**Background**

A builder of packaging lines wants a working pick robot to show to customers and to use for trial runs. It is a delta robot with its own stand and work table, delivered as one cell. It picks small steel parts from the table, turns them and sets them down. The maker is a small machine builder.

**Goals**

- Payload 1 kg, at 120 cycles a minute on a rounded path of 25 mm up, 305 mm across and 25 mm down.
- Work space 600 mm across and 160 mm high.
- Parts turned by up to half a turn either way.
- M20 nuts, 30 mm across flats and 18 mm high, are the standard trial part.
- Tools fit a flange to ISO 9409-1-31.5-4-M5.
- 25 cells a year, at a build cost of no more than 30,000 euros each.

**Constraints**

- Floor space 1.6 m by 1.3 m, height 2.5 m, leads included.
- Complete cell no heavier than 400 kg.
- Work surface 800 mm above the floor, level with the customer's benches.
- A person may lean on the table's front edge with 500 N; it may give by 0.5 mm.
- Supply: 400 V three-phase behind a 16 A breaker, and air at 6 bar.
- Dry indoor hall. Emergency stop to ISO 13850; nothing may fall when the power fails. The buyer provides fence and control cabinet.
- No moulds, patterns or dies for single pieces. Two fitters with a hoist must be able to build the cell.

# The design

**What the rate asks**

A cycle lasts 0.5 s. With 30 ms for the jaws at each end, 0.44 s remain for 2 x 355 mm of path, a mean of 1.6 m/s. At the sharpest point I estimate a pull of 40 N from the 1 kg part. Everything that travels must be light, so all four motors stay on the fixed head.

I hang the head over the table. One rear column of 100 x 100 x 3 tube, 1,840 mm long, would give 0.8 mm under 150 N sideways (3EI/L³ = 179 N/mm). Four such posts tied at the top give 0.05 mm if their feet are held firmly. I take four posts. Tubes of 60 mm would sway five times as far.

**Forearms that can only pull**

The usual forearm is a pair of carbon rods with spring-held ball sockets. That means six bonded rods a cell, 150 a year. A 2.5 mm stainless rope with swaged ends should cost a fraction of that, and the cost limit decides for it. A rope needs something to keep it taut, but a telescopic shaft to the tool has to run down the middle anyway. I build that shaft into an air cylinder, the spine, which pushes the platform away from the head.

A steel spring would do this badly. To lose only 20 % of 630 N over a 300 mm stroke it needs a rate of 0.42 N/mm, hence 1,500 mm of compression. Air at 5 bar on a 40 mm bore gives 628 N. A 5 litre tank takes the swept 0.38 litre with a thrust change of about 9 %, or 13 % in a quick move. That is 105 N a rope on average. At the full rate, 250 mm off centre, I estimate that the slackest rope keeps 23 N. That counts about 40 g for the gripper's closing springs, which pull with 0.04 x 40 = 1.6 N and cost that rope up to 2 N. A 32 mm bore would take 38 N from each rope on average, so 40 mm stays.

Each arm carries two ropes 140 mm apart, and their parallelogram keeps the platform level. With 210 mm arms and 690 mm ropes, the work space needs arm angles from 37° above level to 77° below; I allow 40° and 85°. Arms of 180 mm would need 44° and 85°. The spine leans 28° at the upper rim (300 across, 562 down) and is 782 mm long at the lower one. Its stroke ends at 790 mm.

**Driving the arms**

At rest in the centre, an arm holds a third of the thrust on 210 mm: 44 Nm. I estimate 63 Nm at the worst place, 60 Nm RMS in the cycle and 115 Nm at its peak. A 1.5 kW servo with 4.8 Nm and a 20:1 planetary gearhead gives 4.8 x 20 x 0.94 = 90 Nm at 900°/s. At 10:1 it would give 45 Nm, too little to hold the arm. The driver limits the peak to 170 Nm; the gearhead stands 260 Nm. A flange-output gearhead brings its own preloaded bearings, so I need no bearing housing. The 9 Nm motor brake holds about 180 Nm at the arm.

The arm is 24 mm 6061 plate, pocketed to 4 mm walls. At 170 Nm the pocket's inner end sees about 11 MPa. Urethane buffers stand 3° beyond the working range, where the arm is solid.

Each drive sits on a 20 mm 6061 bracket, bolted to a 30 x 60 mm hanger beam under the roof. A centre plate ties the three brackets together. Castings would be lighter, but they need patterns. I have the brackets laser-cut and then bore and drill them on the mill. Centre plate, arms, gimbal lugs, ring and fingers are milled from plate.

**Turning the tool through the spine**

A gearmotor on the platform would add 2.4 kg to about 1.4 kg of platform and gripper. Instead it stands on the centre plate and drives through a universal joint in the middle of the spine's gimbal, a ball spline inside the cylinder, the hollow piston rod and a second joint. Output is 0.64 x 5 x 0.94 = 3 Nm. I limit the peak to 5.5 Nm, a quarter of the spline nut's static 23 Nm; the joints take 20 Nm. The rod's cross holes lie in one plane, which puts the two joints in phase.

The second joint's centre lies in the plane of the rope anchors, so the thrust does not tip the platform. The gimbal keeps the barrel from spinning. The rod therefore turns in a 6902 bearing inside a piston that only slides. That bearing carries the air load outside the 20 mm rotary seal, 0.5 x π/4 x (40² - 20²) = 471 N, and its life needs a test.

The rod is 304 tube, 15 x 1.5 mm. Taken as a strut over the full 790 mm it buckles at 4.5 kN. The 6061 barrel has a 2.5 mm wall and sees 4.8 MPa at 6 bar. Piston, barrel ends and platform are turned from 6061. Spindle, spline journal and spline sleeve are of 420, because seals run on them: their tracks are induction-hardened and ground.

The spindle ends in the ISO flange and runs in two angular contact bearings. Three seals between them form a rotary union, so the gripper's air crosses without twisting a tube. The bought gripper gives 170 N a jaw, without counting its closing springs. Holding 40 N at the part's centre of mass needs a friction of 40 / 340 = 0.12; I expect 0.3 from oily rubber pads.

**Frame, table and leads**

Posts, beams, rails, legs and bearers are sawn S235 hollow sections, welded and painted. Thin walls of 3 and 4 mm serve the weight limit. The 6 mm roof plate is laser-cut.

The table is 20 mm 6061, laser-cut and then grooved on the router. Its screw heads are sunk 14.5 mm, to lie below the grooves; a 15 mm plate would leave 0.5 mm under them.

On the stand's two bearers alone the table would overhang by 240 mm. A plain strip 200 mm wide, held firmly at the bearer, would give 0.25 mm under 500 N, and a corner more. The 1,210 mm rail under the legs would also sag by up to 0.4 mm at 0.93 kN, which the overhang magnifies. So a third bearer runs 50 mm behind the front edge, on two legs that stand on the floor. Short tubes tie these legs to the front rail.

No motor lead moves. They all rise through the roof opening to sockets in a folded 2 mm steel hood. Power, encoder and signal sockets differ in size, coding or number of poles, so none can be swapped for another kind. Only the spine's two 12 mm hoses and the gripper's two 4 mm tubes move. The hoses cross the gimbal in free loops.

**Building and service**

The frame is welded, drilled, painted and fitted with its table and roof. Where the cell will stand, shims under the two front legs take up the floor. Each drive is built complete on its bracket, the three are joined to the centre plate, and the head is hoisted and bolted under the roof with six M12. The spine is built on the bench and hung by its gimbal ring. The platform follows, then the ropes, whose threaded ends level it. Hood, air set and leads come last. Air enters through a soft-start valve, slowly until the ropes are taut. For service, six screws free the barrel's nose once the lower joint is unclamped.

**Check**

- Payload and rate: to be tested. The 23 N of rope tension is an estimate for 250 mm off centre. Square lifts would let a rope go slack, so the controller slows any sharper path until each rope keeps 15 N. A 1 kg part must be gripped within 20 mm of its centre of mass, where the pads already need a friction of about 0.25. That is too close to the 0.3 I expect: the part could fly off. For parts held off centre the controller therefore halves the pull to 20 N, which needs only 0.13 but leaves at most 60 / (0.44 x √2 + 0.06) = 88 cycles a minute. That misses the rate: a stronger gripper must be found, or the buyer asked to accept it. This is set before a 1 kg part is first moved. The head hangs from a 6 mm roof plate, which is softer than the posts; how far it rocks is to be tested too.
- Work space, 600 by 160 mm: met within arm range, stroke and spine angle. Not every combination of arm angles is allowed; the controller holds the spine within 33° and 785 mm, only 3 mm more than the lower rim needs. The table does not fill the circle: it ends 260 mm to the right of centre, and its right rear corner is cut back. Parts can't be set down there: the table must grow, or the buyer be asked whether it may stay so.
- M20 nuts: met, with a thin grip. At the bottom of the work space the fingertips are 11.5 mm above the table, so the pads hold the upper 6.5 mm of the nut. At 65 g it needs a friction of only 0.065 x 40 / 340 = 0.01.
- Turning: met, 360° either way.
- Tool flange: met, with four M5 and a 5 mm pin on a 31.5 mm circle round a 20 mm recess.
- Floor space and height: met, about 1.45 by 1.14 m, and 2.2 m with the leads over the roof.
- Mass: met by estimate, 366 kg. Tubes 6 % over their nominal weight would add only about 11 kg.
- Work surface at 800 mm: met, 10 + 710 + 60 + 20 mm from foot to plate.
- Dry indoor hall: met, as all steel parts made for the cell are painted or stainless.
- Leaning load: met by calculation. The edge lies 50 mm in front of the third bearer's middle, and the next bearer 220 mm behind it, so the third carries 500 x 270 / 220 = 614 N. Midway between its legs, 640 mm apart, it bends by 0.04 mm; at the table's corners, 100 mm beyond them, by 0.02 mm. The plate adds 0.03 mm at most. That stays under 0.1 mm along the whole edge, as long as the front legs are shimmed to bear on the floor.
- Supply: met. The breaker gives √3 x 400 x 16 = 11.1 kVA. The motors are rated at 4.7 kW together, 9.4 kVA even if losses and power factor double it, and the spine's 5 bar leaves 1 bar for the regulator.
- Emergency stop: to be tested. The drives halt on the path with the spine charged, then the brakes close. On a power cut a 24 V buffer and the drivers' DC link carry the same stop; then the spine empties slowly and the platform hangs on its ropes. The buyer must be asked to fit the buffer, which isn't in the model. Far off centre one arm's ropes then slacken and the platform swings inward; how far is still to be worked out. The gripper's valve has a spring return and feeds the closing side when it is dead, so the jaws stay shut without power; the blue tube shuts them and the white one opens them. Open jaws shut too, so hands stay out of them. Should the air fail as well, plain jaws would drop the part. Closing springs therefore press with 60 N a jaw: 1 kg at rest then needs a friction of 9.8 / 120 = 0.08, or 0.17 if it is gripped 20 mm off its centre of mass. In a quick move the springs alone may not hold it: 40 / 120 = 0.33 is above the 0.3 of oily pads. A check valve before the gripper's valve must keep its air in, and isn't drawn yet. Below 4.5 bar the drives stop. The cell has no guards and must not run at speed before the buyer's fence is wired in.
- Build cost: not costed. Bought ropes, catalogue gearmotors and plate pieces without tooling serve it.
- No single-piece tooling, two fitters and a hoist: met by the choice of processes and by hoisting the head as one unit.

**Next steps**

1. Run the first cell up to the full rate, and measure the rope tension and how far the head rocks.
2. Test the stop with the power cut, and then with the air cut too.
3. Test the life of the bearing in the piston.
4. Cost the cell.

design.py (build123d, millimetres) builds the pieces and their assembly, and ends with product, the parts list, where each made piece names the folder of its shop programs. Its other words: bodies: what moves as one, the first standing still; joins: how the copies of a body hold; joints: a tree, each at 0 in the pose drawn; stops: copies that meet at the end of a range; loops: pins that close a linkage; couples: gears, screws, belts and cables; cables: drawn only; order: each copy with the way it comes from, and how far; show: about six seconds of the product at work; yearly: how many are made in a year; spec: the ratings, loads, sizes and flows of such a product; drives: what moves each axis; tools: tool points with their payload. Part 1 of 5:

FILE: design.py
"""Cable-driven delta pick robot, hung in its welded cell.

Three geared servos swing three arms. A pair of steel ropes runs from each arm to the platform, and an air
cylinder, the spine, keeps them taut. A fourth servo turns the tool through a ball spline inside the spine.
"""

from collections import namedtuple
from math import acos, asin, atan2, cos, degrees, hypot, radians, sin, sqrt, tan
from types import SimpleNamespace

from build123d import *


# ---------------------------------------------------------------- holes
Bore = namedtuple("Bore", "kind at along d depth through", defaults=(False,))  # kind: drill, sunk, flat, ream or tap
UP, DOWN, EAST, WEST, NORTH, SOUTH = (0, 0, 1), (0, 0, -1), (1, 0, 0), (-1, 0, 0), (0, 1, 0), (0, -1, 0)
G18, G14 = 9.73, 13.16  # ISO 228 G1/8 and G1/4
PITCH = {3: 0.5, 4: 0.7, 5: 0.8, 6: 1, 8: 1.25, G18: 0.907, 10: 1.5, 12: 1.75, G14: 1.337}  # ISO 261 coarse
TAP_DRILL = {3: 2.5, 4: 3.3, 5: 4.2, 6: 5, 8: 6.8, G18: 8.8, 10: 8.5, 12: 10.2}
CLEAR = {3: 3.4, 4: 4.5, 5: 5.5, 6: 6.6, 8: 9, 10: 11, 12: 13.5}  # ISO 273 medium
CAP_HEAD = {3: (5.5, 2.5), 4: (7, 3), 5: (8.5, 4), 6: (10, 5), 8: (13, 6), 10: (16, 8), 12: (18, 10)}  # ISO 4762: head, key
TAP_RUNOUT, REAM_RUNOUT = 3, 1  # pitches past the tap; mm past the reamer
LEAD_IN, MOUTH = 0.5, 0.3  # chamfers on seats and spigots, and on reamed holes
EDGE_BREAK = 0.3  # on cut edges that a hand or a lead meets
DIAMOND_LAND = 0.2  # width of a diamond pin's two lands, by diameter; with SLIP it lets the distance of its hole stray by 0.05 either way
DIAMOND_REACH = {4: 7, 5: 9, 6: 7, 8: 15}  # length of its shank, and of its nose
COLLAR_OVER, COLLAR_T, COLLAR_SEAT_OVER, COLLAR_SEAT_DEPTH = 2, 1, 3, 1.2  # the collar that it is pressed down to, and the counterbore for it
SLIP, RUN = 0.02, 0.04  # taken off a shaft that is slid in, or that runs
SEAT, BUSH_OVER, SEAL_OVER = 0.01, 0.04, 0.2  # interference of bearing seats (k5 and M7), and of bushes and seal cases as sold
RIVET_NUT = {5: (7, 12, 7), 6: (9, 14, 8), 8: (11, 16, 9)}  # small countersunk head: body, length, thread length


def tight(d):
    """The reamer that grips an m6 dowel."""
    return round(d - (0.02 if d <= 6 else 0.03), 2)


def ream_drill(d):
    return round(d - (0.2 if d <= 13 else 0.5), 1)


def collar_seat(at, along, d):
    return Bore("flat", at, along, d + COLLAR_SEAT_OVER, COLLAR_SEAT_DEPTH)


def ring_of(d, count, first=0):
    return [(d / 2 * cos(radians(first + 360 * k / count)), d / 2 * sin(radians(first + 360 * k / count))) for k in range(count)]


# ---------------------------------------------------------------- axes and links
HUB_Z, HUB_R = 1655, 175
ARM_LENGTH, ROPE_LENGTH, PAIR, ANCHOR_R = 210, 690, 140, 65
LEG_NAMES, AZIMUTHS, ARM_ANGLES = "ABC", (180, 300, 60), (11.5, 61.5, 46)  # arm angles count down from level
ARM_UP, ARM_DOWN, TOOL_TURN = -40, 85, 360
SPINE_SHORTEST, SPINE_BAR, LINE_BAR = 490, 5, 6  # 630 N of thrust

# ---------------------------------------------------------------- frame
POST, POST_WALL, CLEAR_X, CLEAR_Y = 100, 3, 1170, 810
POST_X, POST_Y = (CLEAR_X + POST) / 2, (CLEAR_Y + POST) / 2
ROOF_Z, ROOF_T, BEAM_H, BEAM_WALL = 1970, 6, 120, 4
ROOF_TOP = ROOF_Z + ROOF_T
FOOT, FOOT_T, ANCHOR_HOLE, ANCHOR_AT = 170, 10, 14, 66
POST_LENGTH = ROOF_Z - BEAM_H - FOOT_T
SIDE_BEAM_LENGTH = CLEAR_Y + 2 * POST - 2 * BEAM_WALL
RAIL, RAIL_WALL, RAIL_Z, VENT = 60, 3, 230, 5
CROSS_RAIL_LENGTH = 2 * POST_X - RAIL
STAND_X, STAND_Y, BEARER_X, BEARER_LENGTH = (-480, 160), (-330, 120), -160, 800
TABLE_Z, TABLE_T = 800, 20
TABLE_LEG_LENGTH = TABLE_Z - TABLE_T - RAIL - RAIL_Z - RAIL / 2
FRONT_Y, FRONT_FOOT = -550, 100  # the third bearer, close behind the table's front edge, has legs that stand on the floor
FRONT_LEG_LENGTH, LEG_TIE_LENGTH, BEARER_Y = TABLE_Z - TABLE_T - RAIL - FOOT_T, STAND_Y[0] - FRONT_Y - RAIL, (*STAND_Y, FRONT_Y)
TABLE_X, TABLE_Y, TABLE_NOTCH_Y = (-580, 260), (-600, 370), 190
GROOVE_X, GROOVE_W, GROOVE_DEPTH, GROOVE_BEVEL = (-78, 160), 20, 8, 2
TABLE_SCREW_X, TABLE_COUNTERBORE, TABLE_SEAT = (-540, *GROOVE_X), 11, 14.5
ROOF_SCREW_AT = (-400, 0, 400)
ROOF_OPENING, ROOF_NOTCH, ROOF_NOTCH_Y, TRIM_GRIP = 290, 60, -155, 0.3
STOP_Z, STOP_SCREWS = 1300, (-70, 70)
WORKPIECES = ((-18, -220, 10), (-15, 190, 40), (85, 275, 25), (101, -440, 50))

TABLE_OUTLINE = [(TABLE_X[0], TABLE_Y[0]), (TABLE_X[1], TABLE_Y[0]), (TABLE_X[1], TABLE_NOTCH_Y), (GROOVE_X[1] - GROOVE_W, TABLE_NOTCH_Y), (GROOVE_X[1] - GROOVE_W, TABLE_Y[1]), (TABLE_X[0], TABLE_Y[1])]
TABLE_SCREWS = [(x, y) for y in BEARER_Y for x in TABLE_SCREW_X]
TABLE_HOLES = [h for x, y in TABLE_SCREWS for h in (Bore("drill", (x, y, 0), DOWN, CLEAR[6], TABLE_T, True), Bore("flat", (x, y, 0), DOWN, TABLE_COUNTERBORE, TABLE_SEAT))]
TABLE_MOUTHS = [(x, y, -GROOVE_DEPTH if x in GROOVE_X else 0) for x, y in TABLE_SCREWS]
POST_HOLES = [Bore("sunk", (STOP_Z - FOOT_T + s - POST_LENGTH / 2, -POST / 2, 0), NORTH, RIVET_NUT[5][0], POST_WALL, True) for s in STOP_SCREWS]  # on the other posts they vent the welds
BEAM_HOLES = [Bore("sunk", (x, 0, BEAM_H / 2), DOWN, RIVET_NUT[8][0], BEAM_WALL, True) for x in ROOF_SCREW_AT]
RAIL_HOLES = [Bore("drill", (0, 0, -RAIL / 2), UP, VENT, RAIL_WALL, True)]
BEARER_HOLES = [Bore("sunk", (x - BEARER_X, 0, RAIL / 2), DOWN, RIVET_NUT[6][0], BEAM_WALL, True) for x in TABLE_SCREW_X]
Tube = namedtuple("Tube", "w h wall length holes")
POST_TUBE = Tube(POST, POST, POST_WALL, POST_LENGTH, POST_HOLES)
SIDE_BEAM_TUBE = Tube(POST, BEAM_H, BEAM_WALL, SIDE_BEAM_LENGTH, BEAM_HOLES)
CROSS_BEAM_TUBE = Tube(POST, BEAM_H, BEAM_WALL, CLEAR_X, BEAM_HOLES)
SIDE_RAIL_TUBE = Tube(RAIL, RAIL, RAIL_WALL, CLEAR_Y, RAIL_HOLES)
CROSS_RAIL_TUBE = Tube(RAIL, RAIL, RAIL_WALL, CROSS_RAIL_LENGTH, RAIL_HOLES)
TABLE_LEG_TUBE = Tube(RAIL, RAIL, RAIL_WALL, TABLE_LEG_LENGTH, RAIL_HOLES)
BEARER_TUBE = Tube(RAIL, RAIL, BEAM_WALL, BEARER_LENGTH, BEARER_HOLES)
FRONT_LEG_TUBE = Tube(RAIL, RAIL, RAIL_WALL, FRONT_LEG_LENGTH, RAIL_HOLES)
LEG_TIE_TUBE = Tube(RAIL, RAIL, RAIL_WALL, LEG_TIE_LENGTH, RAIL_HOLES)

# ---------------------------------------------------------------- connector hood and air set on the roof
HOOD_LENGTH, HOOD_WIDTH, HOOD_H, HOOD_T, HOOD_R, HOOD_FOOT, HOOD_GAP, HOOD_RELIEF = 380, 390, 80, 2, 2, 28, 0.5, 1
HOOD_SCREW_X, HOOD_SCREW_OUT = (-178, 178), 19
HOOD_SCREWS = [(x, j * (HOOD_WIDTH / 2 + HOOD_SCREW_OUT)) for j in (-1, 1) for x in HOOD_SCREW_X]
SOCKET_HOLE, SOCKET_Z, SOCKET_PITCH, SOCKET_THREAD, DRIVE_SHELL, SIGNAL_SHELL = 20.5, 42, 44, 16, 50, 40
POWER_PLUG, FEEDBACK_PLUG, SIGNAL_PLUG = 23, 17, 12  # M23, M17 and M12: none mates with another
DRIVE_SOCKET_X = [SOCKET_PITCH * (k - 3.5) for k in range(8)]
SIGNAL_SOCKET_X, VENT_X = [k * SOCKET_PITCH for k in (-2, -3, 1, 2)], -SOCKET_PITCH
ENTRY_Y, GROMMET_GRIP = {-1: (-50, -90, -122), 1: (-60, -110, 5, 35)}, 0.9  # grommets in the two end flaps, and how far their lips are pressed back
TANK_AT, TANK_D, TANK_LENGTH, TANK_Z, TANK_FEET = (-440, 275), 160, 300, 100, (70, 92)
SERVICE_AT, SERVICE_FEET = (-420, -240), 100
VALVE_AT, VALVE_FEET, VALVE_H = (330, 20), 18, 19
AIR_FOOT, CLIP_FOOT, CORD_CLIP_AT, LOOP_CLIP_AT, CORD_TIE_Y = 4, 2, (556, 385), (95, 290), (-250, 250)
POWER_D, FEEDBACK_D, SIGNAL_D, EARTH_D = 11, 8, 6, 4.5
EARTH_FLANGE, EARTH_LUG, EARTH_LUG_REACH, HOOD_STUD_X = 1, 1, 19, 160
EARTH_BAR_AT, EARTH_BAR_FEET, EARTH_PITCH, EARTH_STUD = (290, 160), 45, 22, 11
TANK_SCREWS = [(TANK_AT[0] + i * TANK_FEET[0], TANK_AT[1] + j * TANK_FEET[1]) for i in (-1, 1) for j in (-1, 1)]
SERVICE_SCREWS = [(SERVICE_AT[0] + i * SERVICE_FEET, SERVICE_AT[1]) for i in (-1, 1)]
VALVE_SCREWS = [(VALVE_AT[0], VALVE_AT[1] + j * VALVE_FEET) for j in (-1, 1)]
EARTH_BAR_SCREWS = [(EARTH_BAR_AT[0], EARTH_BAR_AT[1] + j * EARTH_BAR_FEET) for j in (-1, 1)]
ROOF_SCREWS = [(i * POST_X, y) for i in (-1, 1) for y in ROOF_SCREW_AT] + [(x, j * POST_Y) for j in (-1, 1) for x in ROOF_SCREW_AT]
ROOF_TAPS = [*(Bore("tap", (x, y, ROOF_T), DOWN, 6, ROOF_T, True) for x, y in HOOD_SCREWS + TANK_SCREWS + SERVICE_SCREWS + EARTH_BAR_SCREWS),
             *(Bore("tap", (x, y, ROOF_T), DOWN, 4, ROOF_T, True) for x, y in (*VALVE_SCREWS, CORD_CLIP_AT, LOOP_CLIP_AT))]

# ---------------------------------------------------------------- head; x runs outward from an arm's axis, y up, z toward its motor
HEAD_H = ROOF_Z - HUB_Z
BRACKET_Z, BRACKET_T = 18, 20
BRACKET_OUTLINE = [(-45, HEAD_H - 1, 2), (13, HEAD_H - 1, 2), (17, 200, 80), (100, 95, 30), (100, -35, 30), (30, -112, 30), (-58, -112, 30), (-95, -42, 30), (-95, 80, 40)]
HANGER_W, HANGER_H, HANGER_X, HANGER_BOLT_X = 30, 60, (-40, 280), (105, 255)
NECK_SCREWS, NECK_DOWELS = ((-25, 298), (-3, 272)), ((-25, 272), (-3, 298))
NECK_DOWEL_LINE = Vector(NECK_DOWELS[1]) - Vector(NECK_DOWELS[0])
CENTRE_Z, CENTRE_T, CENTRE_REACH, CENTRE_LUG, CENTRE_ROOT = 45, 20, 137, 32, 74
CENTRE_SCREW_R, CENTRE_DOWEL_R = (100, 116), (88, 130)
GEAR_PILOT, GEAR_FLANGE, GEAR_FLANGE_T, GEAR_BOLTS = 110, 145, 8, ring_of(135, 8, 22.5)  # flange gearhead, size 110
OUTPUT_D, OUTPUT_OUT, OUTPUT_BOLTS, OUTPUT_DOWEL = 80, 29, ring_of(63, 8), ring_of(63, 1, 202.5)[0]  # bolt circle and register of ISO 9409-1-63
ARM_T, ARM_HUB_R, ARM_TIP_R, ARM_WALL, ARM_POCKET_R = 24, 52, 15, 4, 6.5
ARM_POCKET, ARM_RECESS, ARM_RECESS_DEPTH, ARM_EYE, ARM_SEAT = (100, 186), 44, 18, 12, 6.5  # solid where it meets its buffers
ARM_REGISTER = ARM_T / 2 - (BRACKET_Z + BRACKET_T - OUTPUT_OUT)
ARM_TAPER = degrees(asin((ARM_HUB_R - ARM_TIP_R) / ARM_LENGTH))
STOP_PIN, BUFFER_D, BUFFER_LENGTH, BUFFER_R, OVERTRAVEL = 16, 40, 30, 95, 3
BUFFER_LEAD = degrees(asin((ARM_HUB_R + BUFFER_D / 2) / BUFFER_R)) - ARM_TAPER + OVERTRAVEL
BUFFERS = [ring_of(2 * BUFFER_R, 1, a)[0] for a in (BUFFER_LEAD - ARM_UP, -BUFFER_LEAD - ARM_DOWN)]
BRACKET_EYE_D, BRACKET_EYES = 8, ((32, -84), (-67, -50), (-7, 142))  # the first takes the pin that the arm is zeroed against
CROSSBAR_D, STUD_REACH = 12, 16
CROSSBAR_LENGTH = PAIR - 2 * STUD_REACH

_centre_y = CENTRE_Z + CENTRE_T / 2
BRACKET_HOLES = [
    *(Bore("tap", (x, y, BRACKET_T), DOWN, 5, 12) for x, y in GEAR_BOLTS),
    *(Bore("ream", (x, y, BRACKET_T), DOWN, tight(STOP_PIN), BRACKET_T, True) for x, y in BUFFERS),
    *(Bore("tap", (x, y, BRACKET_T), DOWN, 10, BRACKET_T, True) for x, y in NECK_SCREWS),
    *(Bore("ream", (x, y, BRACKET_T), DOWN, tight(8), BRACKET_T, True) for x, y in NECK_DOWELS),
    *(Bore("drill", (r - HUB_R, _centre_y, BRACKET_T), DOWN, CLEAR[8], BRACKET_T, True) for r in CENTRE_SCREW_R),
    *(Bore("ream", (r - HUB_R, _centre_y, BRACKET_T), DOWN, tight(5), BRACKET_T, True) for r in CENTRE_DOWEL_R),
    *(Bore("drill", (x, y, BRACKET_T), DOWN, BRACKET_EYE_D, BRACKET_T, True) for x, y in BRACKET_EYES),
    collar_seat((*NECK_DOWELS[1], 0), UP, 8),
    collar_seat((CENTRE_DOWEL_R[1] - HUB_R, _centre_y, 0), UP, 5),
]
HANGER_HOLES = [
    *(Bore("drill", (x, y - HEAD_H, 0), DOWN, CLEAR[10], HANGER_W, True) for x, y in NECK_SCREWS),
    *(Bore("ream", (x, y - HEAD_H, 0), DOWN, 8, HANGER_W, True) for x, y in NECK_DOWELS),
    *(Bore("tap", (x, 0, -HANGER_W / 2), SOUTH, 12, 26) for x in HANGER_BOLT_X),
]
ARM_HOLES = [
    *(h for x, y in OUTPUT_BOLTS for h in (Bore("drill", (x, y, -ARM_T / 2), UP, CLEAR[6], ARM_T, True), Bore("flat", (x, y, -ARM_T / 2), UP, 11, ARM_SEAT))),
    Bore("drill", (0, 0, -ARM_T / 2), UP, ARM_EYE, ARM_T, True),
    collar_seat((*OUTPUT_DOWEL, ARM_T / 2 - ARM_REGISTER), DOWN, 6),
    Bore("ream", (*OUTPUT_DOWEL, ARM_T / 2 - ARM_REGISTER - COLLAR_SEAT_DEPTH), DOWN, tight(6), 8),
    Bore("ream", (ARM_LENGTH, 0, ARM_T / 2), DOWN, CROSSBAR_D, ARM_T, True),
    Bore("drill", (ARM_LENGTH, ARM_TIP_R + 0.5, 0), SOUTH, 3, 2 * ARM_TIP_R + 1, True),
    Bore("tap", (ARM_LENGTH + ARM_TIP_R, 0, 0), WEST, 5, ARM_TIP_R - CROSSBAR_D / 2 + 1, True),
]
CROSSBAR_HOLES = [*(Bore("tap", (0, 0, s * CROSSBAR_LENGTH / 2), (0, 0, -s), 6, 12) for s in (1, -1)), Bore("drill", (0, CROSSBAR_D / 2, 0), SOUTH, 3, CROSSBAR_D, True)]


def turned_by(azimuth, r, t):
    """A point r outward and t sideways on the leg at that azimuth."""
    return r * cos(radians(azimuth)) - t * sin(radians(azimuth)), r * sin(radians(azimuth)) + t * cos(radians(azimuth))


HANGER_BOLTS = [turned_by(a, HUB_R + x, HANGER_W / 2 - BRACKET_Z) for a in AZIMUTHS for x in HANGER_BOLT_X]
CENTRE_OUTLINE = [(*turned_by(a, r, t), f) for a in AZIMUTHS for r, t, f in ((CENTRE_ROOT, -BRACKET_Z, 12), (CENTRE_REACH, -BRACKET_Z, 2), (CENTRE_REACH, CENTRE_LUG - BRACKET_Z, 8))]

# ---------------------------------------------------------------- gimbal
EAR_IN, EAR_OUT, EAR_R = 25, 33, 7
BUSH_BORE, BUSH_D, BUSH_FLANGE, BUSH_FLANGE_T, GIMBAL_T, GIMBAL_PLAY = 8, 10, 15, 1, 10, 0.2
RING_IN, RING_H, RING_CORNER = EAR_OUT + BUSH_FLANGE_T + GIMBAL_PLAY, 16, 6.5
RING_OUT = RING_IN + GIMBAL_T
LUG_X, LUG_TOP, LUG_R, LUG_SCREW_Y, LUG_DOWEL_Y = RING_OUT + BUSH_FLANGE_T + GIMBAL_PLAY + GIMBAL_T / 2, 40, 9, 6, 15
SHOULDER = 12
HOSE_CLIP_AT, HOSE_CLIP_AZIMUTH, HOSE_CLIP_SLOPE, HOSE_CLIP_H = (-45, -30), 225, 45, 12  # it aims the hoses' loops into the gap between arm A and motor B
HOSE_CLIP_EYES, HOSE_CLIP_WAY = [(36, s * 7.5, 14) for s in (1, -1)], (cos(radians(HOSE_CLIP_SLOPE)), 0, -sin(radians(HOSE_CLIP_SLOPE)))
TOOL_PILOT, TOOL_BOLTS = 40, ring_of(52, 4, 45)  # shaft gearhead, size 60
RING_HOLES = [*(Bore("tap", (s * RING_OUT, 0, 0), (-s, 0, 0), 6, GIMBAL_T, True) for s in (1, -1)), *(Bore("ream", (0, s * RING_OUT, 0), (0, -s, 0), BUSH_D, GIMBAL_T, True) for s in (1, -1))]
LUG_HOLES = [Bore("ream", (0, 0, GIMBAL_T / 2), DOWN, BUSH_D, GIMBAL_T, True), *(Bore("tap", (s * LUG_SCREW_Y, CENTRE_Z, 0), SOUTH, 5, 12) for s in (1, -1)),
             collar_seat((LUG_DOWEL_Y, CENTRE_Z, 0), SOUTH, 4), *(Bore("ream", (s * LUG_DOWEL_Y, CENTRE_Z - sunk, 0), SOUTH, tight(4), 8) for s, sunk in ((1, COLLAR_SEAT_DEPTH), (-1, 0)))]
CENTRE_HOLES = [
    *(Bore("drill", (x, y, CENTRE_T), DOWN, CLEAR[5], CENTRE_T, True) for x, y in TOOL_BOLTS + [(i * LUG_X, j * LUG_SCREW_Y) for i in (1, -1) for j in (1, -1)]),
    Bore("tap", (*HOSE_CLIP_AT, CENTRE_T), DOWN, 5, 10),
    *(Bore("ream", (i * LUG_X, j * LUG_DOWEL_Y, CENTRE_T), DOWN, 4, CENTRE_T, True) for i in (1, -1) for j in (1, -1)),
    *(Bore("tap", (*turned_by(a, r, -BRACKET_Z), CENTRE_T / 2), (*turned_by(a, 0, 1), 0), 8, 18) for a in AZIMUTHS for r in CENTRE_SCREW_R),
    *(Bore("ream", (*turned_by(a, r, -BRACKET_Z), CENTRE_T / 2), (*turned_by(a, 0, 1), 0), 5, 10) for a in AZIMUTHS for r in CENTRE_DOWEL_R),
]

# ---------------------------------------------------------------- universal joints, DIN 808 size 25
YOKE_D, YOKE_GAP, YOKE_SLOT, YOKE_EAR_R, YOKE_FILLET, YOKE_FLOOR, YOKE_HUB = 25, 14.2, 14, 5.5, 3, 15, 28
BLOCK, TRUNNION_D, CUP_D, CUP_END, CUP_FLOOR = 10, 5, 8, 11.8, 1
YOKE_BORE, YOKE_PIN, YOKE_PIN_Z, CLAMP_SEAT = 12, 4, 22.5, 11.5
TOOL_SHAFT, TOOL_SHAFT_OUT, TOOL_FLAT, MOTOR_YOKE_LENGTH, MOTOR_YOKE_SCREWS = 14, 35, 6, 55, (34, 41)

# ---------------------------------------------------------------- spine; z runs up its axis from the gimbal's centre
BARREL_D, BARREL_BORE, BARREL_TOP, BARREL_LENGTH, ROD_D = 45, 40, -88, 352, 15
BARREL_END = BARREL_TOP - BARREL_LENGTH
CAP_THREAD, CAP_PITCH, CAP_THREAD_LENGTH, CAP_RELIEF, SPIGOT_LENGTH = 42, 1, 9, 2, 19  # M42x1
CAP_SEAL_AT, CAP_SEAL_W, CAP_SEAL_ROOT, SPIGOT_D = 14, 2.5, 36.8, 39.9  # for an O-ring 36 x 2
HEAD_D, HEAD_FLOOR, HEAD_WING, HEAD_NECK, HEAD_FILLET, HEAD_END = 68, -32, -41, -50, 6.5, BARREL_TOP - SPIGOT_LENGTH
Bearing = namedtuple("Bearing", "bore d w")
HEAD_BEARING, BEARING_LAND, BEARING_COLLAR = Bearing(12, 28, 8), 24, 16  # 6001
CLIP_GROOVE, CLIP_GROOVE_W, CLIP_T = 29.4, 1.3, 1.2  # DIN 472, 28
HEAD_BEARING_Z = HEAD_FLOOR - 2 - CLIP_GROOVE_W
HEAD_SEAL_D, HEAD_SEAL_W, HEAD_SEAL_Z, HEAD_CHAMBER, HEAD_PORT_Z, SPOT_FACE = 20, 5, -47, 28, -58, 1.5
HEAD_HOLES = [*(Bore("tap", (0, s * EAR_OUT, 0), (0, -s, 0), 6, EAR_OUT - EAR_IN + 0.5, True) for s in (1, -1)), Bore("flat", (0, BARREL_D / 2, HEAD_PORT_Z), SOUTH, 15.5, SPOT_FACE), Bore("tap", (0, BARREL_D / 2 - SPOT_FACE, HEAD_PORT_Z), SOUTH, G18, 8.5, True)]
SPLINE_D, SPLINE_LENGTH, SPLINE_END = 10, 389, 8  # ball spline, size 10; its end is ground down below the ball tracks
JOURNAL_TOP, JOURNAL_END = -YOKE_FLOOR - LEAD_IN, HEAD_SEAL_Z - HEAD_SEAL_W - LEAD_IN
JOURNAL_HOLES = [Bore("drill", (YOKE_BORE / 2, 0, -YOKE_PIN_Z), WEST, YOKE_PIN, YOKE_BORE, True)]
SEAL_RAMP, WHEEL_RELIEF, WHEEL_UNDERCUT = 1.5, 0.9, 0.5  # a seal's lead-in; the groove in which a grinding wheel runs out
NUT_D, NUT_LENGTH, KEY, KEY_LENGTH, KEYWAY_DEPTH = 19, 47, 3, 12, 1.8  # its long nut, and a key to DIN 6885
SLEEVE_D, SLEEVE_BODY, SLEEVE_NECK, SLEEVE_LENGTH, ROD_SEAT, ROD_SCREW_Z, DOG, DOG_D = 24, 55, 20, 61.5, -47.5, -51.5, 1, 2.5
SLEEVE_HOLES = [Bore("tap", (s * SLEEVE_D / 2, 0, ROD_SCREW_Z), (-s, 0, 0), 4, (SLEEVE_D - ROD_D) / 2 + 0.5, True) for s in (1, -1)]
PISTON_D, PISTON_LENGTH, PISTON_WEB, SWIVEL_SEAL_D, SWIVEL_SEAL_W = 39.5, 16, 21, 26, 4
SWIVEL_BEARING, SWIVEL_Z = Bearing(ROD_D, 28, 7), -6  # 6902: the rod turns in the piston, which only slides
BAND_Z, BAND_W, BAND_ROOT, PISTON_SEAL_Z, PISTON_SEAL_W, PISTON_SEAL_ROOT = -7.5, 6, 37, -2, 3.15, 32
CUSHION_BORE, CUSHION_D, CUSHION_T = 31, 38, 3
NOSE_SPIGOT, NOSE_BODY, NOSE_LENGTH, NOSE_BOSS, NOSE_PORT_Z, NOSE_VENT, NOSE_VENT_R = 11, 15, 19, 28, -7.5, 5, 12.8
NOSE_SCREW_Z, NOSE_SCREWS = 6, [(x, y, 0) for x, y in ring_of(2, 6, 30)]  # the ways that they face
ROD_BUSH_D, ROD_BUSH_LENGTH, WIPER_D, WIPER_W = 17, 12, 21, 5
NOSE_HOLES = [Bore("tap", (-BARREL_D / 2, 0, NOSE_PORT_Z), EAST, G18, 7), Bore("drill", (-NOSE_VENT_R, 0, NOSE_SPIGOT), DOWN, NOSE_VENT, NOSE_SPIGOT - NOSE_PORT_Z),
              *(Bore("tap", (x * SPIGOT_D / 2, y * SPIGOT_D / 2, NOSE_SCREW_Z), (-x, -y, 0), 4, 7) for x, y, _ in NOSE_SCREWS)]
BARREL_HOLES = [Bore("drill", (x * BARREL_D / 2, y * BARREL_D / 2, NOSE_SCREW_Z), (-x, -y, 0), CLEAR[4], 3, True) for x, y, _ in NOSE_SCREWS]  # a pin spanner in them tightens the barrel
PISTON_HOME = HEAD_END - CUSHION_T
STROKE = PISTON_HOME - PISTON_LENGTH - CUSHION_T - NOSE_SPIGOT - BARREL_END
SLEEVE_TOP = SWIVEL_Z + SLEEVE_LENGTH
ROD_BORE, ROD_PLUG_D, ROD_PLUG_LENGTH = 12, 11.8, 24
ROD_GROOVE, ROD_GROOVE_W, ROD_CLIP_T = 14.3, 1.1, 1  # DIN 471, 15
ROD_LENGTH = SPINE_SHORTEST + PISTON_HOME + SLEEVE_TOP + ROD_SEAT - YOKE_FLOOR
ROD_CLIP_Z = ROD_LENGTH - SLEEVE_LENGTH - ROD_SEAT - SWIVEL_BEARING.w
# the holes at both ends of the rod lie in one plane, which puts the two universal joints in phase
ROD_HOLES = [Bore("drill", (0, ROD_D / 2, z), SOUTH, d, ROD_D, True) for z, d in ((YOKE_PIN_Z - YOKE_FLOOR, YOKE_PIN + 0.1), (ROD_LENGTH + ROD_SCREW_Z - ROD_SEAT, DOG_D))]
ROD_PLUG_HOLES = [Bore("drill", (0, ROD_PLUG_D / 2, YOKE_PIN_Z - YOKE_FLOOR), SOUTH, CLEAR[YOKE_PIN], ROD_PLUG_D, True)]
HOSE_D, TUBE_D, HOSE_TIE_Z, TAIL_TIE_Z, TUBE_EYE_Y = 12, 4, -235, -335, -9.8
HOSE_EYE = HOSE_D + 0.4
TUBE_RUN = ((140, 288, 1445), (80, 255, 1395), (11, 225, 1372), (-49, 205, 1330), (-85, 195, 1262), (-114, 183, 1192), (-178, 163, 1085))  # the gripper's tubes, where they hang free
TUBE_ABREAST, TUBE_BANDS_AT = (0.8, 0, -0.6), (2, 5)

# ---------------------------------------------------------------- platform; z = 0 is the plane of the rope anchors, and the spine pushes at its centre
PLATFORM_TOP, PLATFORM_D, PLATFORM_RIM_Z, PLATFORM_HUB, PLATFORM_CONE_Z, PLATFORM_BOTTOM = 7, 182, -7, 56, -32, -55
BOSS_W, BOSS_LENGTH, SIDE_R, RIM, SPOKE, WINDOW_R = 14, 16, 59, 5, 8, 5.5
DISH_D, DISH_Z = 88, -3
UPPER_BEARING, LOWER_BEARING, UPPER_BEARING_Z, RING_LAND, RING_RELIEF = Bearing(30, 42, 7), Bearing(35, 47, 7), -12, 1.5, 0.4  # 71806 and 71807, back to back
LOWER_BEARING_Z = PLATFORM_BOTTOM + LOWER_BEARING.w
SPINDLE_TOP, SPINDLE_PITCH, SPINDLE_RELIEF, SPINDLE_RELIEF_D = -7.5, 1, 1.6, 28.6  # M30x1 for the nut that preloads the bearings
WHEEL_RELIEF_D = LOWER_BEARING.bore - WHEEL_UNDERCUT
SPINDLE_NUT_D, SPINDLE_NUT_T = 38, SPINDLE_TOP - UPPER_BEARING_Z
SPINDLE_NUT_HOLES = [Bore("drill", (x, y, SPINDLE_NUT_T), DOWN, 2, 2.5) for x, y in ring_of((SPINDLE_NUT_D + UPPER_BEARING.bore) / 2, 2, 45)]  # for a pin spanner
UNION_D, UNION_BORE, UNION_RAMP = 32, 32.5, (-24.5, -26)
GALLERY_Z, GALLERY_W, GALLERY_D, UNION_SEAL_Z, UNION_SEAL_W, UNION_ROOT = (-32, -41), 3, 35, (-27.6, -36.5, -45.4), 2.15, 36.9  # grooves for 32 mm rotary seals
PORT_FLAT, PORT_FLAT_TOP, PASSAGE, PASSAGE_X = 26, -27, 3.3, (4.5, -4.5)
FLANGE_D, FLANGE_Z, FLANGE_RECESS, FLANGE_RECESS_DEPTH, FLANGE_CIRCLE = 40, -65, 20, 4, 31.5  # ISO 9409-1-31.5-4-M5
FLANGE_BOLTS, FLANGE_DOWEL = ring_of(FLANGE_CIRCLE, 4, 45), (0, FLANGE_CIRCLE / 2)
PLATFORM_HOLES = [
    *(Bore("tap", (*turned_by(a, ANCHOR_R, s * CROSSBAR_LENGTH / 2), 0), (*turned_by(a, 0, -s), 0), 6, 12) for a in AZIMUTHS for s in (1, -1)),
    *(h for z in GALLERY_Z for h in (Bore("drill", (PORT_FLAT, 0, z), WEST, TAP_DRILL[5], PORT_FLAT - UNION_D / 2, True), Bore("tap", (PORT_FLAT, 0, z), WEST, 5, 6))),
    *(Bore("drill", (0, s * (PLATFORM_HUB / 2 + 1), -YOKE_PIN_Z), (0, -s, 0), CLEAR[YOKE_PIN], (PLATFORM_HUB - UNION_D) / 2 + 1, True) for s in (1, -1)),  # the spindle's pin is driven in and out through these
]
SPINDLE_HOLES = [
    *(Bore("tap", (x, y, FLANGE_Z), UP, 5, 6.2) for x, y in FLANGE_BOLTS),
    Bore("ream", (*FLANGE_DOWEL, FLANGE_Z), UP, tight(5), 6),
    *(Bore("drill", (x, 0, FLANGE_Z + FLANGE_RECESS_DEPTH), UP, PASSAGE, z + 1.5 - FLANGE_Z - FLANGE_RECESS_DEPTH) for x, z in zip(PASSAGE_X, GALLERY_Z)),
    *(Bore("sunk", (way * UNION_D / 2, 0, z), (-way, 0, 0), 2, UNION_D / 2 - PASSAGE_X[0]) for way, z in zip((1, -1), GALLERY_Z)),
    Bore("drill", (0, UPPER_BEARING.bore / 2, -YOKE_PIN_Z), SOUTH, YOKE_PIN, UPPER_BEARING.bore, True),
]
GRIPPER_LENGTH, GRIPPER_W, GRIPPER_H, GRIPPER_RISE, GRIPPER_SEAT = 88, 46, 18, 8.5, 7  # its body rises round the tool flange
JAW_PISTON, JAW_PISTON_Z, JAW_FORCE = (30, 15), -1.5, 170  # an oval piston for each jaw: 240 N at 6 bar, less the friction of seals and guide
JAW_SPRING = 60  # N a jaw, which holds 1 kg at rest when the air fails
JAW_LENGTH, JAW_TAIL, JAW_W, JAW_DROP, JAW_TAPPED, JAW_TRAVEL = 14, 12, 12, 13, 10, (-9, 3)
FINGER_T, FINGER_KNEE, FINGER_BEND, FINGER_IN, FINGER_LENGTH, FINGER_SCREW_Z = 8, (-15, -23), 5.5, 10, 38.5, (-3.5, -9.5)
PAD_T, PAD_H, PAD_LENGTH = 2, 12, 40
WORK_FLATS, WORK_H, PAD_SQUEEZE, PICKED_LIFT = 30, 18, 0.2, 0.5  # the workpieces are M20 nuts
JAW_X = WORK_FLATS / 2 - PAD_SQUEEZE + PAD_T + FINGER_IN
FINGER_OUTLINE = [(0, -0.5, 0), (0, FINGER_KNEE[0], FINGER_BEND), (-FINGER_IN, FINGER_KNEE[1], FINGER_BEND), (-FINGER_IN, -FINGER_LENGTH, 0), (FINGER_T - FINGER_IN, -FINGER_LENGTH, 2),
                  (FINGER_T - FINGER_IN, FINGER_KNEE[1] - FINGER_T / 2, FINGER_BEND), (FINGER_T, FINGER_KNEE[0] - FINGER_T / 2, FINGER_BEND), (FINGER_T, -0.5, 0)]
FINGER_HOLES = [Bore("drill", (FINGER_T, z, 0), WEST, CLEAR[3], FINGER_T, True) for z in FINGER_SCREW_Z]

# ---------------------------------------------------------------- bought units
BALL_D, LINK_D, LINK_W, LINK_SHANK, LINK_REACH = 12, 18, 5.5, 8.5, 24
ROPE_D, SWAGE_FROM, SWAGE_THREAD, SWAGE_LENGTH, ROPE_FROM = 2.5, 14, 20, 42, 38
GEAR_BODY, GEAR_LENGTH, GEAR_ADAPTER, GEAR_ADAPTER_END, GEAR_RING = 115, 49, 105, 110, 86.4
TOOL_GEAR_BODY, TOOL_GEAR_LENGTH, TOOL_GEAR_END, TOOL_GEAR_RING = 60, 47, 75, 48
LIP_PRESS, END_PLAY = 0.25, 0.1  # a share of the lip's thickness; at the thrust buttons
MESH = 0.2  # gears are drawn at their pitch circles, less this
STAGE_RATIOS = (5, 4)  # 24/36/96 teeth of module 0.9, then 36/36/108 of module 0.8
ARM_SERVO = SimpleNamespace(side=100, pilot=95, bolts=ring_of(115, 4, 45), screw=8, shaft=19, out=40, bearing=(20, 47, 14), stack=(28, 112), stator=90, hub=50, clamp=6, clamp_z=86)
TOOL_SERVO = SimpleNamespace(side=60, pilot=50, bolts=ring_of(70, 4, 45), screw=5, shaft=14, out=26, bearing=(15, 32, 9), stack=(34, 106), stator=84, hub=34, clamp=4, clamp_z=62)
SERVO = SimpleNamespace(flange=12, windings=(18, 122), air_gap=50, rear_bearing=124, brake=140, shield=178, length=197, socket=160)  # per cent of the side, as are stack and stator
RECEPTACLES, RECEPTACLE_UP, PLUG_LENGTH = ((17, POWER_PLUG), (-17, FEEDBACK_PLUG)), 20, 58


# ================================================================ features
def turned(profile):
    """Revolves (radius, z) points about Z."""
    with BuildSketch(Plane.XZ) as section:
        Polygon(*profile, align=None)
    revolve(section.sketch, Axis.Z)


def disc(d, z0, z1, mode=Mode.ADD, at=(0, 0)):
    with Locations((*at, (z0 + z1) / 2)):
        Cylinder(d / 2, abs(z1 - z0), mode=mode)


def block(x, y, z, mode=Mode.ADD):
    with Locations((sum(x) / 2, sum(y) / 2, sum(z) / 2)):
        Box(abs(x[1] - x[0]), abs(y[1] - y[0]), abs(z[1] - z[0]), mode=mode)


def peg(d, at, along, length, mode=Mode.ADD):
    with Locations(Plane(at, z_dir=along)):
        Cylinder(d / 2, length, align=(Align.CENTER, Align.CENTER, Align.MIN), mode=mode)


def hexagon(across, z0, z1, mode=Mode.ADD):
    with BuildSketch(Plane.XY.offset(z0)) as flats:
        RegularPolygon(across / 2, 6, major_radius=False)
    extrude(flats.sketch, z1 - z0, mode=mode)


def slab(sketch, z0, z1, mode=Mode.ADD, plane=Plane.XY):
    extrude(plane.offset(z0) * sketch, z1 - z0, dir=plane.z_dir, mode=mode)


def mouth(d, at, along, size):
    with Locations(Plane(at, z_dir=along)):
        Cone(d / 2 + size, d / 2, size, align=(Align.CENTER, Align.CENTER, Align.MIN), mode=Mode.SUBTRACT)


def drilled(holes):
    for h in holes:
        peg(h.d, h.at, h.along, h.depth, Mode.SUBTRACT)
        if h.kind == "tap" and not h.through:
            peg(TAP_DRILL[h.d], h.at, h.along, h.depth + TAP_RUNOUT * PITCH[h.d], Mode.SUBTRACT)
        if h.kind == "ream" and not h.through:
            peg(ream_drill(h.d) if h.d > 6 else h.d, h.at, h.along, h.depth + REAM_RUNOUT, Mode.SUBTRACT)
        if h.kind in ("ream", "sunk"):
            mouth(h.d, h.at, h.along, MOUTH if h.kind == "ream" else LEAD_IN)


def border(faces):
    """The edges along both sides of a band of faces."""
    edges = [edge for face in faces for edge in face.edges()]
    return [edge for edge in edges if edges.count(edge) == 1]


def rounded(corners):
    """A polygon of (x, y, corner radius)."""
    with BuildSketch() as outline:
        Polygon(*[c[:2] for c in corners], align=None)
        for x, y, r in corners:
            if r:
                fillet(outline.vertices().sort_by_distance((x, y, 0))[0], r)
    return outline.sketch


def sleeve(bore, d, z0, z1, edge=0):
    with BuildPart() as part:
        disc(d, z0, z1)
        disc(bore, z0, z1, Mode.SUBTRACT)
        if edge:
            chamfer(part.edges().filter_by(GeomType.CIRCLE), edge)
    return part.part


def pin_profile(d, z0, z1, lead=LEAD_IN):
    return [(0, z0), (d / 2 - lead, z0), (d / 2, z0 + lead), (d / 2, z1 - lead), (d / 2 - lead, z1), (0, z1)]


# ================================================================ frame
def sawn(tube):
    with BuildPart() as part:
        with BuildSketch(Plane.YZ):
            RectangleRounded(tube.w, tube.h, 2 * tube.wall)
            RectangleRounded(tube.w - 2 * tube.wall, tube.h - 2 * tube.wall, tube.wall, mode=Mode.SUBTRACT)
        extrude(amount=tube.length / 2, both=True)
        chamfer(part.faces().filter_by(Axis.X).edges(), EDGE_BREAK)
        drilled(tube.holes)
    return part.part


def make_post():
    return sawn(POST_TUBE)


def make_side_beam():
    return sawn(SIDE_BEAM_TUBE)


def make_cross_beam():
    return sawn(CROSS_BEAM_TUBE)


def make_side_rail():
    return sawn(SIDE_RAIL_TUBE)


def make_cross_rail():
    return sawn(CROSS_RAIL_TUBE)


def make_table_leg():
    return sawn(TABLE_LEG_TUBE)


def make_bearer():
    return sawn(BEARER_TUBE)


def make_front_leg():
    return sawn(FRONT_LEG_TUBE)


def make_leg_tie():
    return sawn(LEG_TIE_TUBE)


def make_front_foot():
    with BuildPart() as part:
        with BuildSketch():
            RectangleRounded(FRONT_FOOT, FRONT_FOOT, FOOT_T)
        extrude(amount=FOOT_T)
    return part.part


def make_foot_plate():
    with BuildPart() as part:
        with BuildSketch():
            RectangleRounded(FOOT, FOOT, FOOT_T)
            with Locations((ANCHOR_AT, ANCHOR_AT), (-ANCHOR_AT, -ANCHOR_AT)):
                Circle(ANCHOR_HOLE / 2, mode=Mode.SUBTRACT)
        extrude(amount=FOOT_T)
    return part.part


def make_beam_cap():
    with BuildPart() as part:
        with BuildSketch():
            RectangleRounded(POST - BEAM_WALL, BEAM_H - BEAM_WALL, 1.5 * BEAM_WALL)
        extrude(amount=BEAM_WALL)
    return part.part


def roof_outline():
    with BuildSketch() as plate:
        RectangleRounded(CLEAR_X + 2 * POST - 4 * BEAM_WALL, CLEAR_Y + 2 * POST - 4 * BEAM_WALL, ROOF_T)
        Circle(ROOF_OPENING / 2, mode=Mode.SUBTRACT)
        with Locations((0, ROOF_NOTCH_Y)):
            Circle(ROOF_NOTCH / 2, mode=Mode.SUBTRACT)
        with Locations(*ROOF_SCREWS):
            Circle(CLEAR[8] / 2, mode=Mode.SUBTRACT)
        with Locations(*HANGER_BOLTS):
            Circle(CLEAR[12] / 2, mode=Mode.SUBTRACT)
    return plate.sketch


def make_roof_plate():
    with BuildPart() as part:
        slab(roof_outline(), 0, ROOF_T)
        chamfer([edge for side in part.faces().filter_by(Axis.Z) for rim in side.wires().sort_by(SortBy.LENGTH)[-2:] for edge in rim.edges()], EDGE_BREAK)
        drilled(ROOF_TAPS)
    return part.part


def table_outline():
    return rounded([(x, y, RING_CORNER + 2) for x, y in TABLE_OUTLINE])


def make_table():
    half = GROOVE_W / 2
    with BuildPart() as part:
        slab(table_outline(), -TABLE_T, 0)
        with BuildSketch(Plane.XZ):
            with Locations(*[(x, 0) for x in GROOVE_X]):
                Polygon((-half - GROOVE_BEVEL, 0), (-half, -GROOVE_BEVEL), (-half, -GROOVE_DEPTH), (half, -GROOVE_DEPTH), (half, -GROOVE_BEVEL), (half + GROOVE_BEVEL, 0), align=None)
        extrude(amount=-TABLE_Y[0], both=True, mode=Mode.SUBTRACT)
        rim = [face for face in part.faces() if face.bounding_box().size.Z > GROOVE_DEPTH]
        chamfer(border(rim), EDGE_BREAK)
        drilled(TABLE_HOLES)
        for seat in TABLE_MOUTHS:
            mouth(TABLE_COUNTERBORE, seat, DOWN, EDGE_BREAK)
    return part.part


def hood_section(width, foot):
    """The top with two walls, which end in feet or just clear of the roof."""
    w, t, r = width / 2, HOOD_T, HOOD_R
    end = [(w, 0, r + t), (w + foot, 0, 0), (w + foot, t, 0), (w + t, t, r)] if foot else [(w, HOOD_GAP, 0), (w + t, HOOD_GAP, 0)]
    side = [(w, HOOD_H - t, r), *end, (w + t, HOOD_H, r + t)]
    return rounded(side + [(-x, z, f) for x, z, f in side[::-1]])


def make_hood():
    x, y, t = HOOD_LENGTH / 2, HOOD_WIDTH / 2, HOOD_T
    sides, ends, relief = hood_section(HOOD_WIDTH, HOOD_FOOT), hood_section(HOOD_LENGTH, 0), HOOD_R + HOOD_RELIEF
    with BuildPart() as part:
        slab(sides, HOOD_GAP - x, x - HOOD_GAP, plane=Plane.YZ)
        slab(ends, HOOD_GAP - y, y - HOOD_GAP, plane=Plane.XZ)
        block((-x - t, x + t), (-y - t, y + t), (HOOD_H - t - relief, HOOD_H), Mode.SUBTRACT)
        slab(sides, relief - x, x - relief, plane=Plane.YZ)
        slab(ends, relief - y, y - relief, plane=Plane.XZ)
        rim = [face for face in part.faces() if 2 * face.area < t * face.outer_wire().length]
        chamfer(border(rim), EDGE_BREAK)
        drilled([Bore("drill", (*p, t), DOWN, CLEAR[6], t, True) for p in HOOD_SCREWS])
        drilled([Bore("drill", (at_x, y, SOCKET_Z), NORTH, SOCKET_HOLE, t, True) for at_x in DRIVE_SOCKET_X])
        drilled([Bore("drill", (at_x, -y, SOCKET_Z), SOUTH, SOCKET_HOLE, t, True) for at_x in (*SIGNAL_SOCKET_X, VENT_X)])
        drilled([Bore("drill", (i * x, at_y, SOCKET_Z), (i, 0, 0), SOCKET_HOLE, t, True) for i, row in ENTRY_Y.items() for at_y in row])
    return part.part


# ================================================================ head
def make_hanger_beam():
    with BuildPart() as part:
        block(HANGER_X, (-HANGER_H, 0), (-HANGER_W, 0))
        drilled(HANGER_HOLES)
    return part.part


def make_motor_bracket():
    with BuildPart() as part:
        slab(rounded(BRACKET_OUTLINE), 0, BRACKET_T)
        chamfer(part.faces().filter_by(Axis.Z).edges(), EDGE_BREAK)
        disc(GEAR_PILOT, 0, BRACKET_T, Mode.SUBTRACT)
        mouth(GEAR_PILOT, (0, 0, BRACKET_T), DOWN, LEAD_IN)
        drilled(BRACKET_HOLES)
        for x, y in BRACKET_EYES:
            mouth(BRACKET_EYE_D, (x, y, BRACKET_T), DOWN, EDGE_BREAK)
            mouth(BRACKET_EYE_D, (x, y, 0), UP, EDGE_BREAK)
    return part.part


def make_centre_plate():
    with BuildPart() as part:
        slab(rounded(CENTRE_OUTLINE), 0, CENTRE_T)
        disc(TOOL_PILOT, 0, CENTRE_T, Mode.SUBTRACT)
        mouth(TOOL_PILOT, (0, 0, CENTRE_T), DOWN, LEAD_IN)
        drilled(CENTRE_HOLES)
    return part.part


def arm_outline():
    s, c = sin(radians(ARM_TAPER)), cos(radians(ARM_TAPER))
    hub, tip = (ARM_HUB_R * s, ARM_HUB_R * c), (ARM_LENGTH + ARM_TIP_R * s, ARM_TIP_R * c)
    with BuildSketch() as outline:
        with BuildLine():
            ThreePointArc(hub, (-ARM_HUB_R, 0), (hub[0], -hub[1]))
            Line((hub[0], -hub[1]), (tip[0], -tip[1]))
            ThreePointArc((tip[0], -tip[1]), (ARM_LENGTH + ARM_TIP_R, 0), tip)
            Line(tip, hub)
        make_face()
    return outline.sketch


def arm_pocket(x0, x1):
    half0, half1 = ((ARM_HUB_R - ARM_WALL) / cos(radians(ARM_TAPER)) - x * tan(radians(ARM_TAPER)) for x in (x0, x1))
    return rounded([(x, y, ARM_POCKET_R) for x, y in ((x0, -half0), (x1, -half1), (x1, half1), (x0, half0))])


def make_arm():
    with BuildPart() as part:
        slab(arm_outline(), -ARM_T / 2, ARM_T / 2)
        disc(OUTPUT_D, ARM_T / 2 - ARM_REGISTER, ARM_T / 2, Mode.SUBTRACT)
        mouth(OUTPUT_D, (0, 0, ARM_T / 2), DOWN, LEAD_IN)
        disc(ARM_RECESS, ARM_T / 2 - ARM_RECESS_DEPTH, ARM_T / 2, Mode.SUBTRACT)
        slab(arm_pocket(*ARM_POCKET), ARM_WALL - ARM_T / 2, ARM_T / 2, Mode.SUBTRACT)
        drilled(ARM_HOLES)
    return part.part


CROSSBAR_PROFILE = pin_profile(CROSSBAR_D - RUN, -CROSSBAR_LENGTH / 2, CROSSBAR_LENGTH / 2)


def make_crossbar():
    with BuildPart() as part:
        turned(CROSSBAR_PROFILE)
        drilled(CROSSBAR_HOLES)
    return part.part


# ================================================================ gimbal
def lug_outline():
    with BuildSketch() as outline:
        with BuildLine():
            Polyline((LUG_R, 0), (LUG_R, LUG_R), (LUG_TOP / 2, CENTRE_Z - 2 * LUG_R), (LUG_TOP / 2, CENTRE_Z), (-LUG_TOP / 2, CENTRE_Z), (-LUG_TOP / 2, CENTRE_Z - 2 * LUG_R), (-LUG_R, LUG_R), (-LUG_R, 0))
            ThreePointArc((-LUG_R, 0), (0, -LUG_R), (LUG_R, 0))
        make_face()
        fillet(outline.vertices().filter_by_position(Axis.Y, LUG_R, CENTRE_Z - LUG_R), 2 * LUG_R)
    return outline.sketch


def make_gimbal_lug():
    with BuildPart() as part:
        slab(lug_outline(), -GIMBAL_T / 2, GIMBAL_T / 2)
        drilled(LUG_HOLES)
    return part.part

def ring_outline():
    with BuildSketch() as outline:
        RectangleRounded(2 * RING_OUT, 2 * RING_OUT, RING_CORNER + GIMBAL_T)
        RectangleRounded(2 * RING_IN, 2 * RING_IN, RING_CORNER, mode=Mode.SUBTRACT)
    return outline.sketch


def make_gimbal_ring():
    with BuildPart() as part:
        slab(ring_outline(), -RING_H / 2, RING_H / 2)
        drilled(RING_HOLES)
    return part.part


def ear_outline(r, root, blend, half, end, corner=0):
    """An ear seen along its pin, on a body that is 2 x half wide and runs from root to end."""
    with BuildSketch() as outline:
        with BuildLine():
            Polyline((r, 0), (r, root), (half, root), (half, end), (-half, end), (-half, root), (-r, root), (-r, 0))
            ThreePointArc((-r, 0), (0, -r if root > 0 else r), (r, 0))
        make_face()
        if corner:
            fillet(outline.vertices().filter_by_position(Axis.Y, root, root).sort_by(Axis.X)[::3], corner)
        fillet(outline.vertices().sort_by_distance((0, root, 0))[:2], blend)
    return outline.sketch


# ================================================================ spine
def groove(outer, root, top, width):
    return [(outer / 2, top), (root / 2, top), (root / 2, top - width), (outer / 2, top - width)]


def clipped_seat(bearing, mouth_z, face, way, land):
    """A seat for a bearing under a clip, from its mouth to its shoulder; way points inward."""
    r, clip, floor = (bearing.d - SEAT) / 2, face - way * CLIP_GROOVE_W, face + way * bearing.w
    return [(r + LEAD_IN, mouth_z), (r, mouth_z + way * LEAD_IN), (r, clip), (CLIP_GROOVE / 2, clip), (CLIP_GROOVE / 2, face), (r, face), (r, floor), (land / 2, floor)]


HEAD_TOP = EAR_R + 0.5
_spigot = [(BARREL_D, 0), (BARREL_BORE + 0.5, 0), (BARREL_BORE + 0.5, CAP_RELIEF), (CAP_THREAD, CAP_RELIEF), (CAP_THREAD, CAP_THREAD_LENGTH - 1), (SPIGOT_D, CAP_THREAD_LENGTH),
           (SPIGOT_D, CAP_SEAL_AT), (CAP_SEAL_ROOT, CAP_SEAL_AT), (CAP_SEAL_ROOT, CAP_SEAL_AT + CAP_SEAL_W), (SPIGOT_D, CAP_SEAL_AT + CAP_SEAL_W), (SPIGOT_D, SPIGOT_LENGTH - LEAD_IN), (SPIGOT_D - 2 * LEAD_IN, SPIGOT_LENGTH)]
HEAD_OUTSIDE = [(HEAD_D / 2, HEAD_TOP), (HEAD_D / 2, HEAD_WING), (BARREL_D / 2, HEAD_NECK), *((d / 2, BARREL_TOP - z) for d, z in _spigot)]
_relief = HEAD_BEARING_Z - HEAD_BEARING.w - 1.5
HEAD_UPPER_BORE = [(EAR_IN, HEAD_TOP), (EAR_IN, HEAD_FLOOR), *clipped_seat(HEAD_BEARING, HEAD_FLOOR, HEAD_BEARING_Z, -1, BEARING_LAND), (BEARING_LAND / 2, _relief), (BEARING_COLLAR / 2, _relief)]
HEAD_LOWER_BORE = [(HEAD_CHAMBER / 2 + LEAD_IN, HEAD_END), (HEAD_CHAMBER / 2, HEAD_END + LEAD_IN), (HEAD_CHAMBER / 2, HEAD_SEAL_Z - HEAD_SEAL_W), (HEAD_SEAL_D / 2 + LEAD_IN, HEAD_SEAL_Z - HEAD_SEAL_W),
                   (HEAD_SEAL_D / 2, HEAD_SEAL_Z - HEAD_SEAL_W + LEAD_IN), (HEAD_SEAL_D / 2, HEAD_SEAL_Z), (BEARING_COLLAR / 2, HEAD_SEAL_Z)]


def head_outline():
    return ear_outline(EAR_R, HEAD_FLOOR, HEAD_FILLET, BARREL_D / 2 + 0.5, HEAD_END, HEAD_FILLET)


def make_barrel_head():
    with BuildPart() as part:
        turned(HEAD_OUTSIDE + HEAD_LOWER_BORE + HEAD_UPPER_BORE[::-1])
        slab(head_outline(), -EAR_OUT, EAR_OUT, Mode.INTERSECT, Plane.XZ)
        drilled(HEAD_HOLES)
    return part.part


_mouth = [(CAP_THREAD + 0.6, 0), (CAP_THREAD, 0.3), (CAP_THREAD, CAP_THREAD_LENGTH), (CAP_THREAD + 0.2, CAP_THREAD_LENGTH), (CAP_THREAD + 0.2, CAP_THREAD_LENGTH + CAP_RELIEF),
          (CAP_THREAD - CAP_PITCH, CAP_THREAD_LENGTH + CAP_RELIEF), (BARREL_BORE, CAP_THREAD_LENGTH + 2 * CAP_RELIEF)]
BARREL_UPPER_MOUTH = [(d / 2, BARREL_LENGTH - z) for d, z in _mouth]
BARREL_LOWER_MOUTH = [(BARREL_BORE / 2 + LEAD_IN, 0), (BARREL_BORE / 2, LEAD_IN)]


def make_barrel():
    with BuildPart() as part:
        turned([(BARREL_D / 2, 0), (BARREL_D / 2, BARREL_LENGTH), *BARREL_UPPER_MOUTH, *BARREL_LOWER_MOUTH[::-1]])
        drilled(BARREL_HOLES)
    return part.part


NOSE_OUTSIDE = [(NOSE_BOSS / 2, -NOSE_LENGTH), (BARREL_D / 2, -NOSE_BODY), (BARREL_D / 2, 0), (SPIGOT_D / 2, 0), (SPIGOT_D / 2, NOSE_SPIGOT - LEAD_IN), (SPIGOT_D / 2 - LEAD_IN, NOSE_SPIGOT)]
NOSE_BORE = [(WIPER_D / 2 + LEAD_IN, -NOSE_LENGTH), (WIPER_D / 2, LEAD_IN - NOSE_LENGTH), (WIPER_D / 2, WIPER_W - NOSE_LENGTH), (ROD_BUSH_D / 2 + LEAD_IN, WIPER_W - NOSE_LENGTH),
             (ROD_BUSH_D / 2, WIPER_W + LEAD_IN - NOSE_LENGTH), (ROD_BUSH_D / 2, WIPER_W + ROD_BUSH_LENGTH - NOSE_LENGTH), (ROD_D / 2 + LEAD_IN, WIPER_W + ROD_BUSH_LENGTH - NOSE_LENGTH)]


def make_barrel_nose():
    with BuildPart() as part:
        turned([*NOSE_OUTSIDE, (ROD_D / 2 + LEAD_IN, NOSE_SPIGOT), *NOSE_BORE[::-1]])
        drilled(NOSE_HOLES)
    return part.part


PISTON_OUTSIDE = [(PISTON_D / 2 - LEAD_IN, 0), (PISTON_D / 2, -LEAD_IN), *groove(PISTON_D, PISTON_SEAL_ROOT, PISTON_SEAL_Z, PISTON_SEAL_W), *groove(PISTON_D, BAND_ROOT, BAND_Z, BAND_W),
                  (PISTON_D / 2, LEAD_IN - PISTON_LENGTH), (PISTON_D / 2 - LEAD_IN, -PISTON_LENGTH)]
PISTON_UPPER_BORE = [(SWIVEL_SEAL_D / 2 + LEAD_IN, 0), (SWIVEL_SEAL_D / 2, -LEAD_IN), (SWIVEL_SEAL_D / 2, -SWIVEL_SEAL_W), (PISTON_WEB / 2, -SWIVEL_SEAL_W)]
PISTON_LOWER_BORE = [*clipped_seat(SWIVEL_BEARING, -PISTON_LENGTH, SWIVEL_Z - SWIVEL_BEARING.w, 1, SWIVEL_SEAL_D), (SWIVEL_SEAL_D / 2, SWIVEL_Z + RING_RELIEF), (PISTON_WEB / 2, SWIVEL_Z + RING_RELIEF)]


def make_piston():
    with BuildPart() as part:
        turned(PISTON_OUTSIDE + PISTON_LOWER_BORE + PISTON_UPPER_BORE[::-1])
    return part.part


def seal_track(d, shoulder, end):
    """A ground neck below a shoulder: relief groove, track and lead-in."""
    return [*groove(d, d - WHEEL_UNDERCUT, shoulder, WHEEL_RELIEF)[1:], (d / 2, end + SEAL_RAMP), (d / 2 - LEAD_IN, end)]


_stub = (YOKE_BORE - RUN) / 2
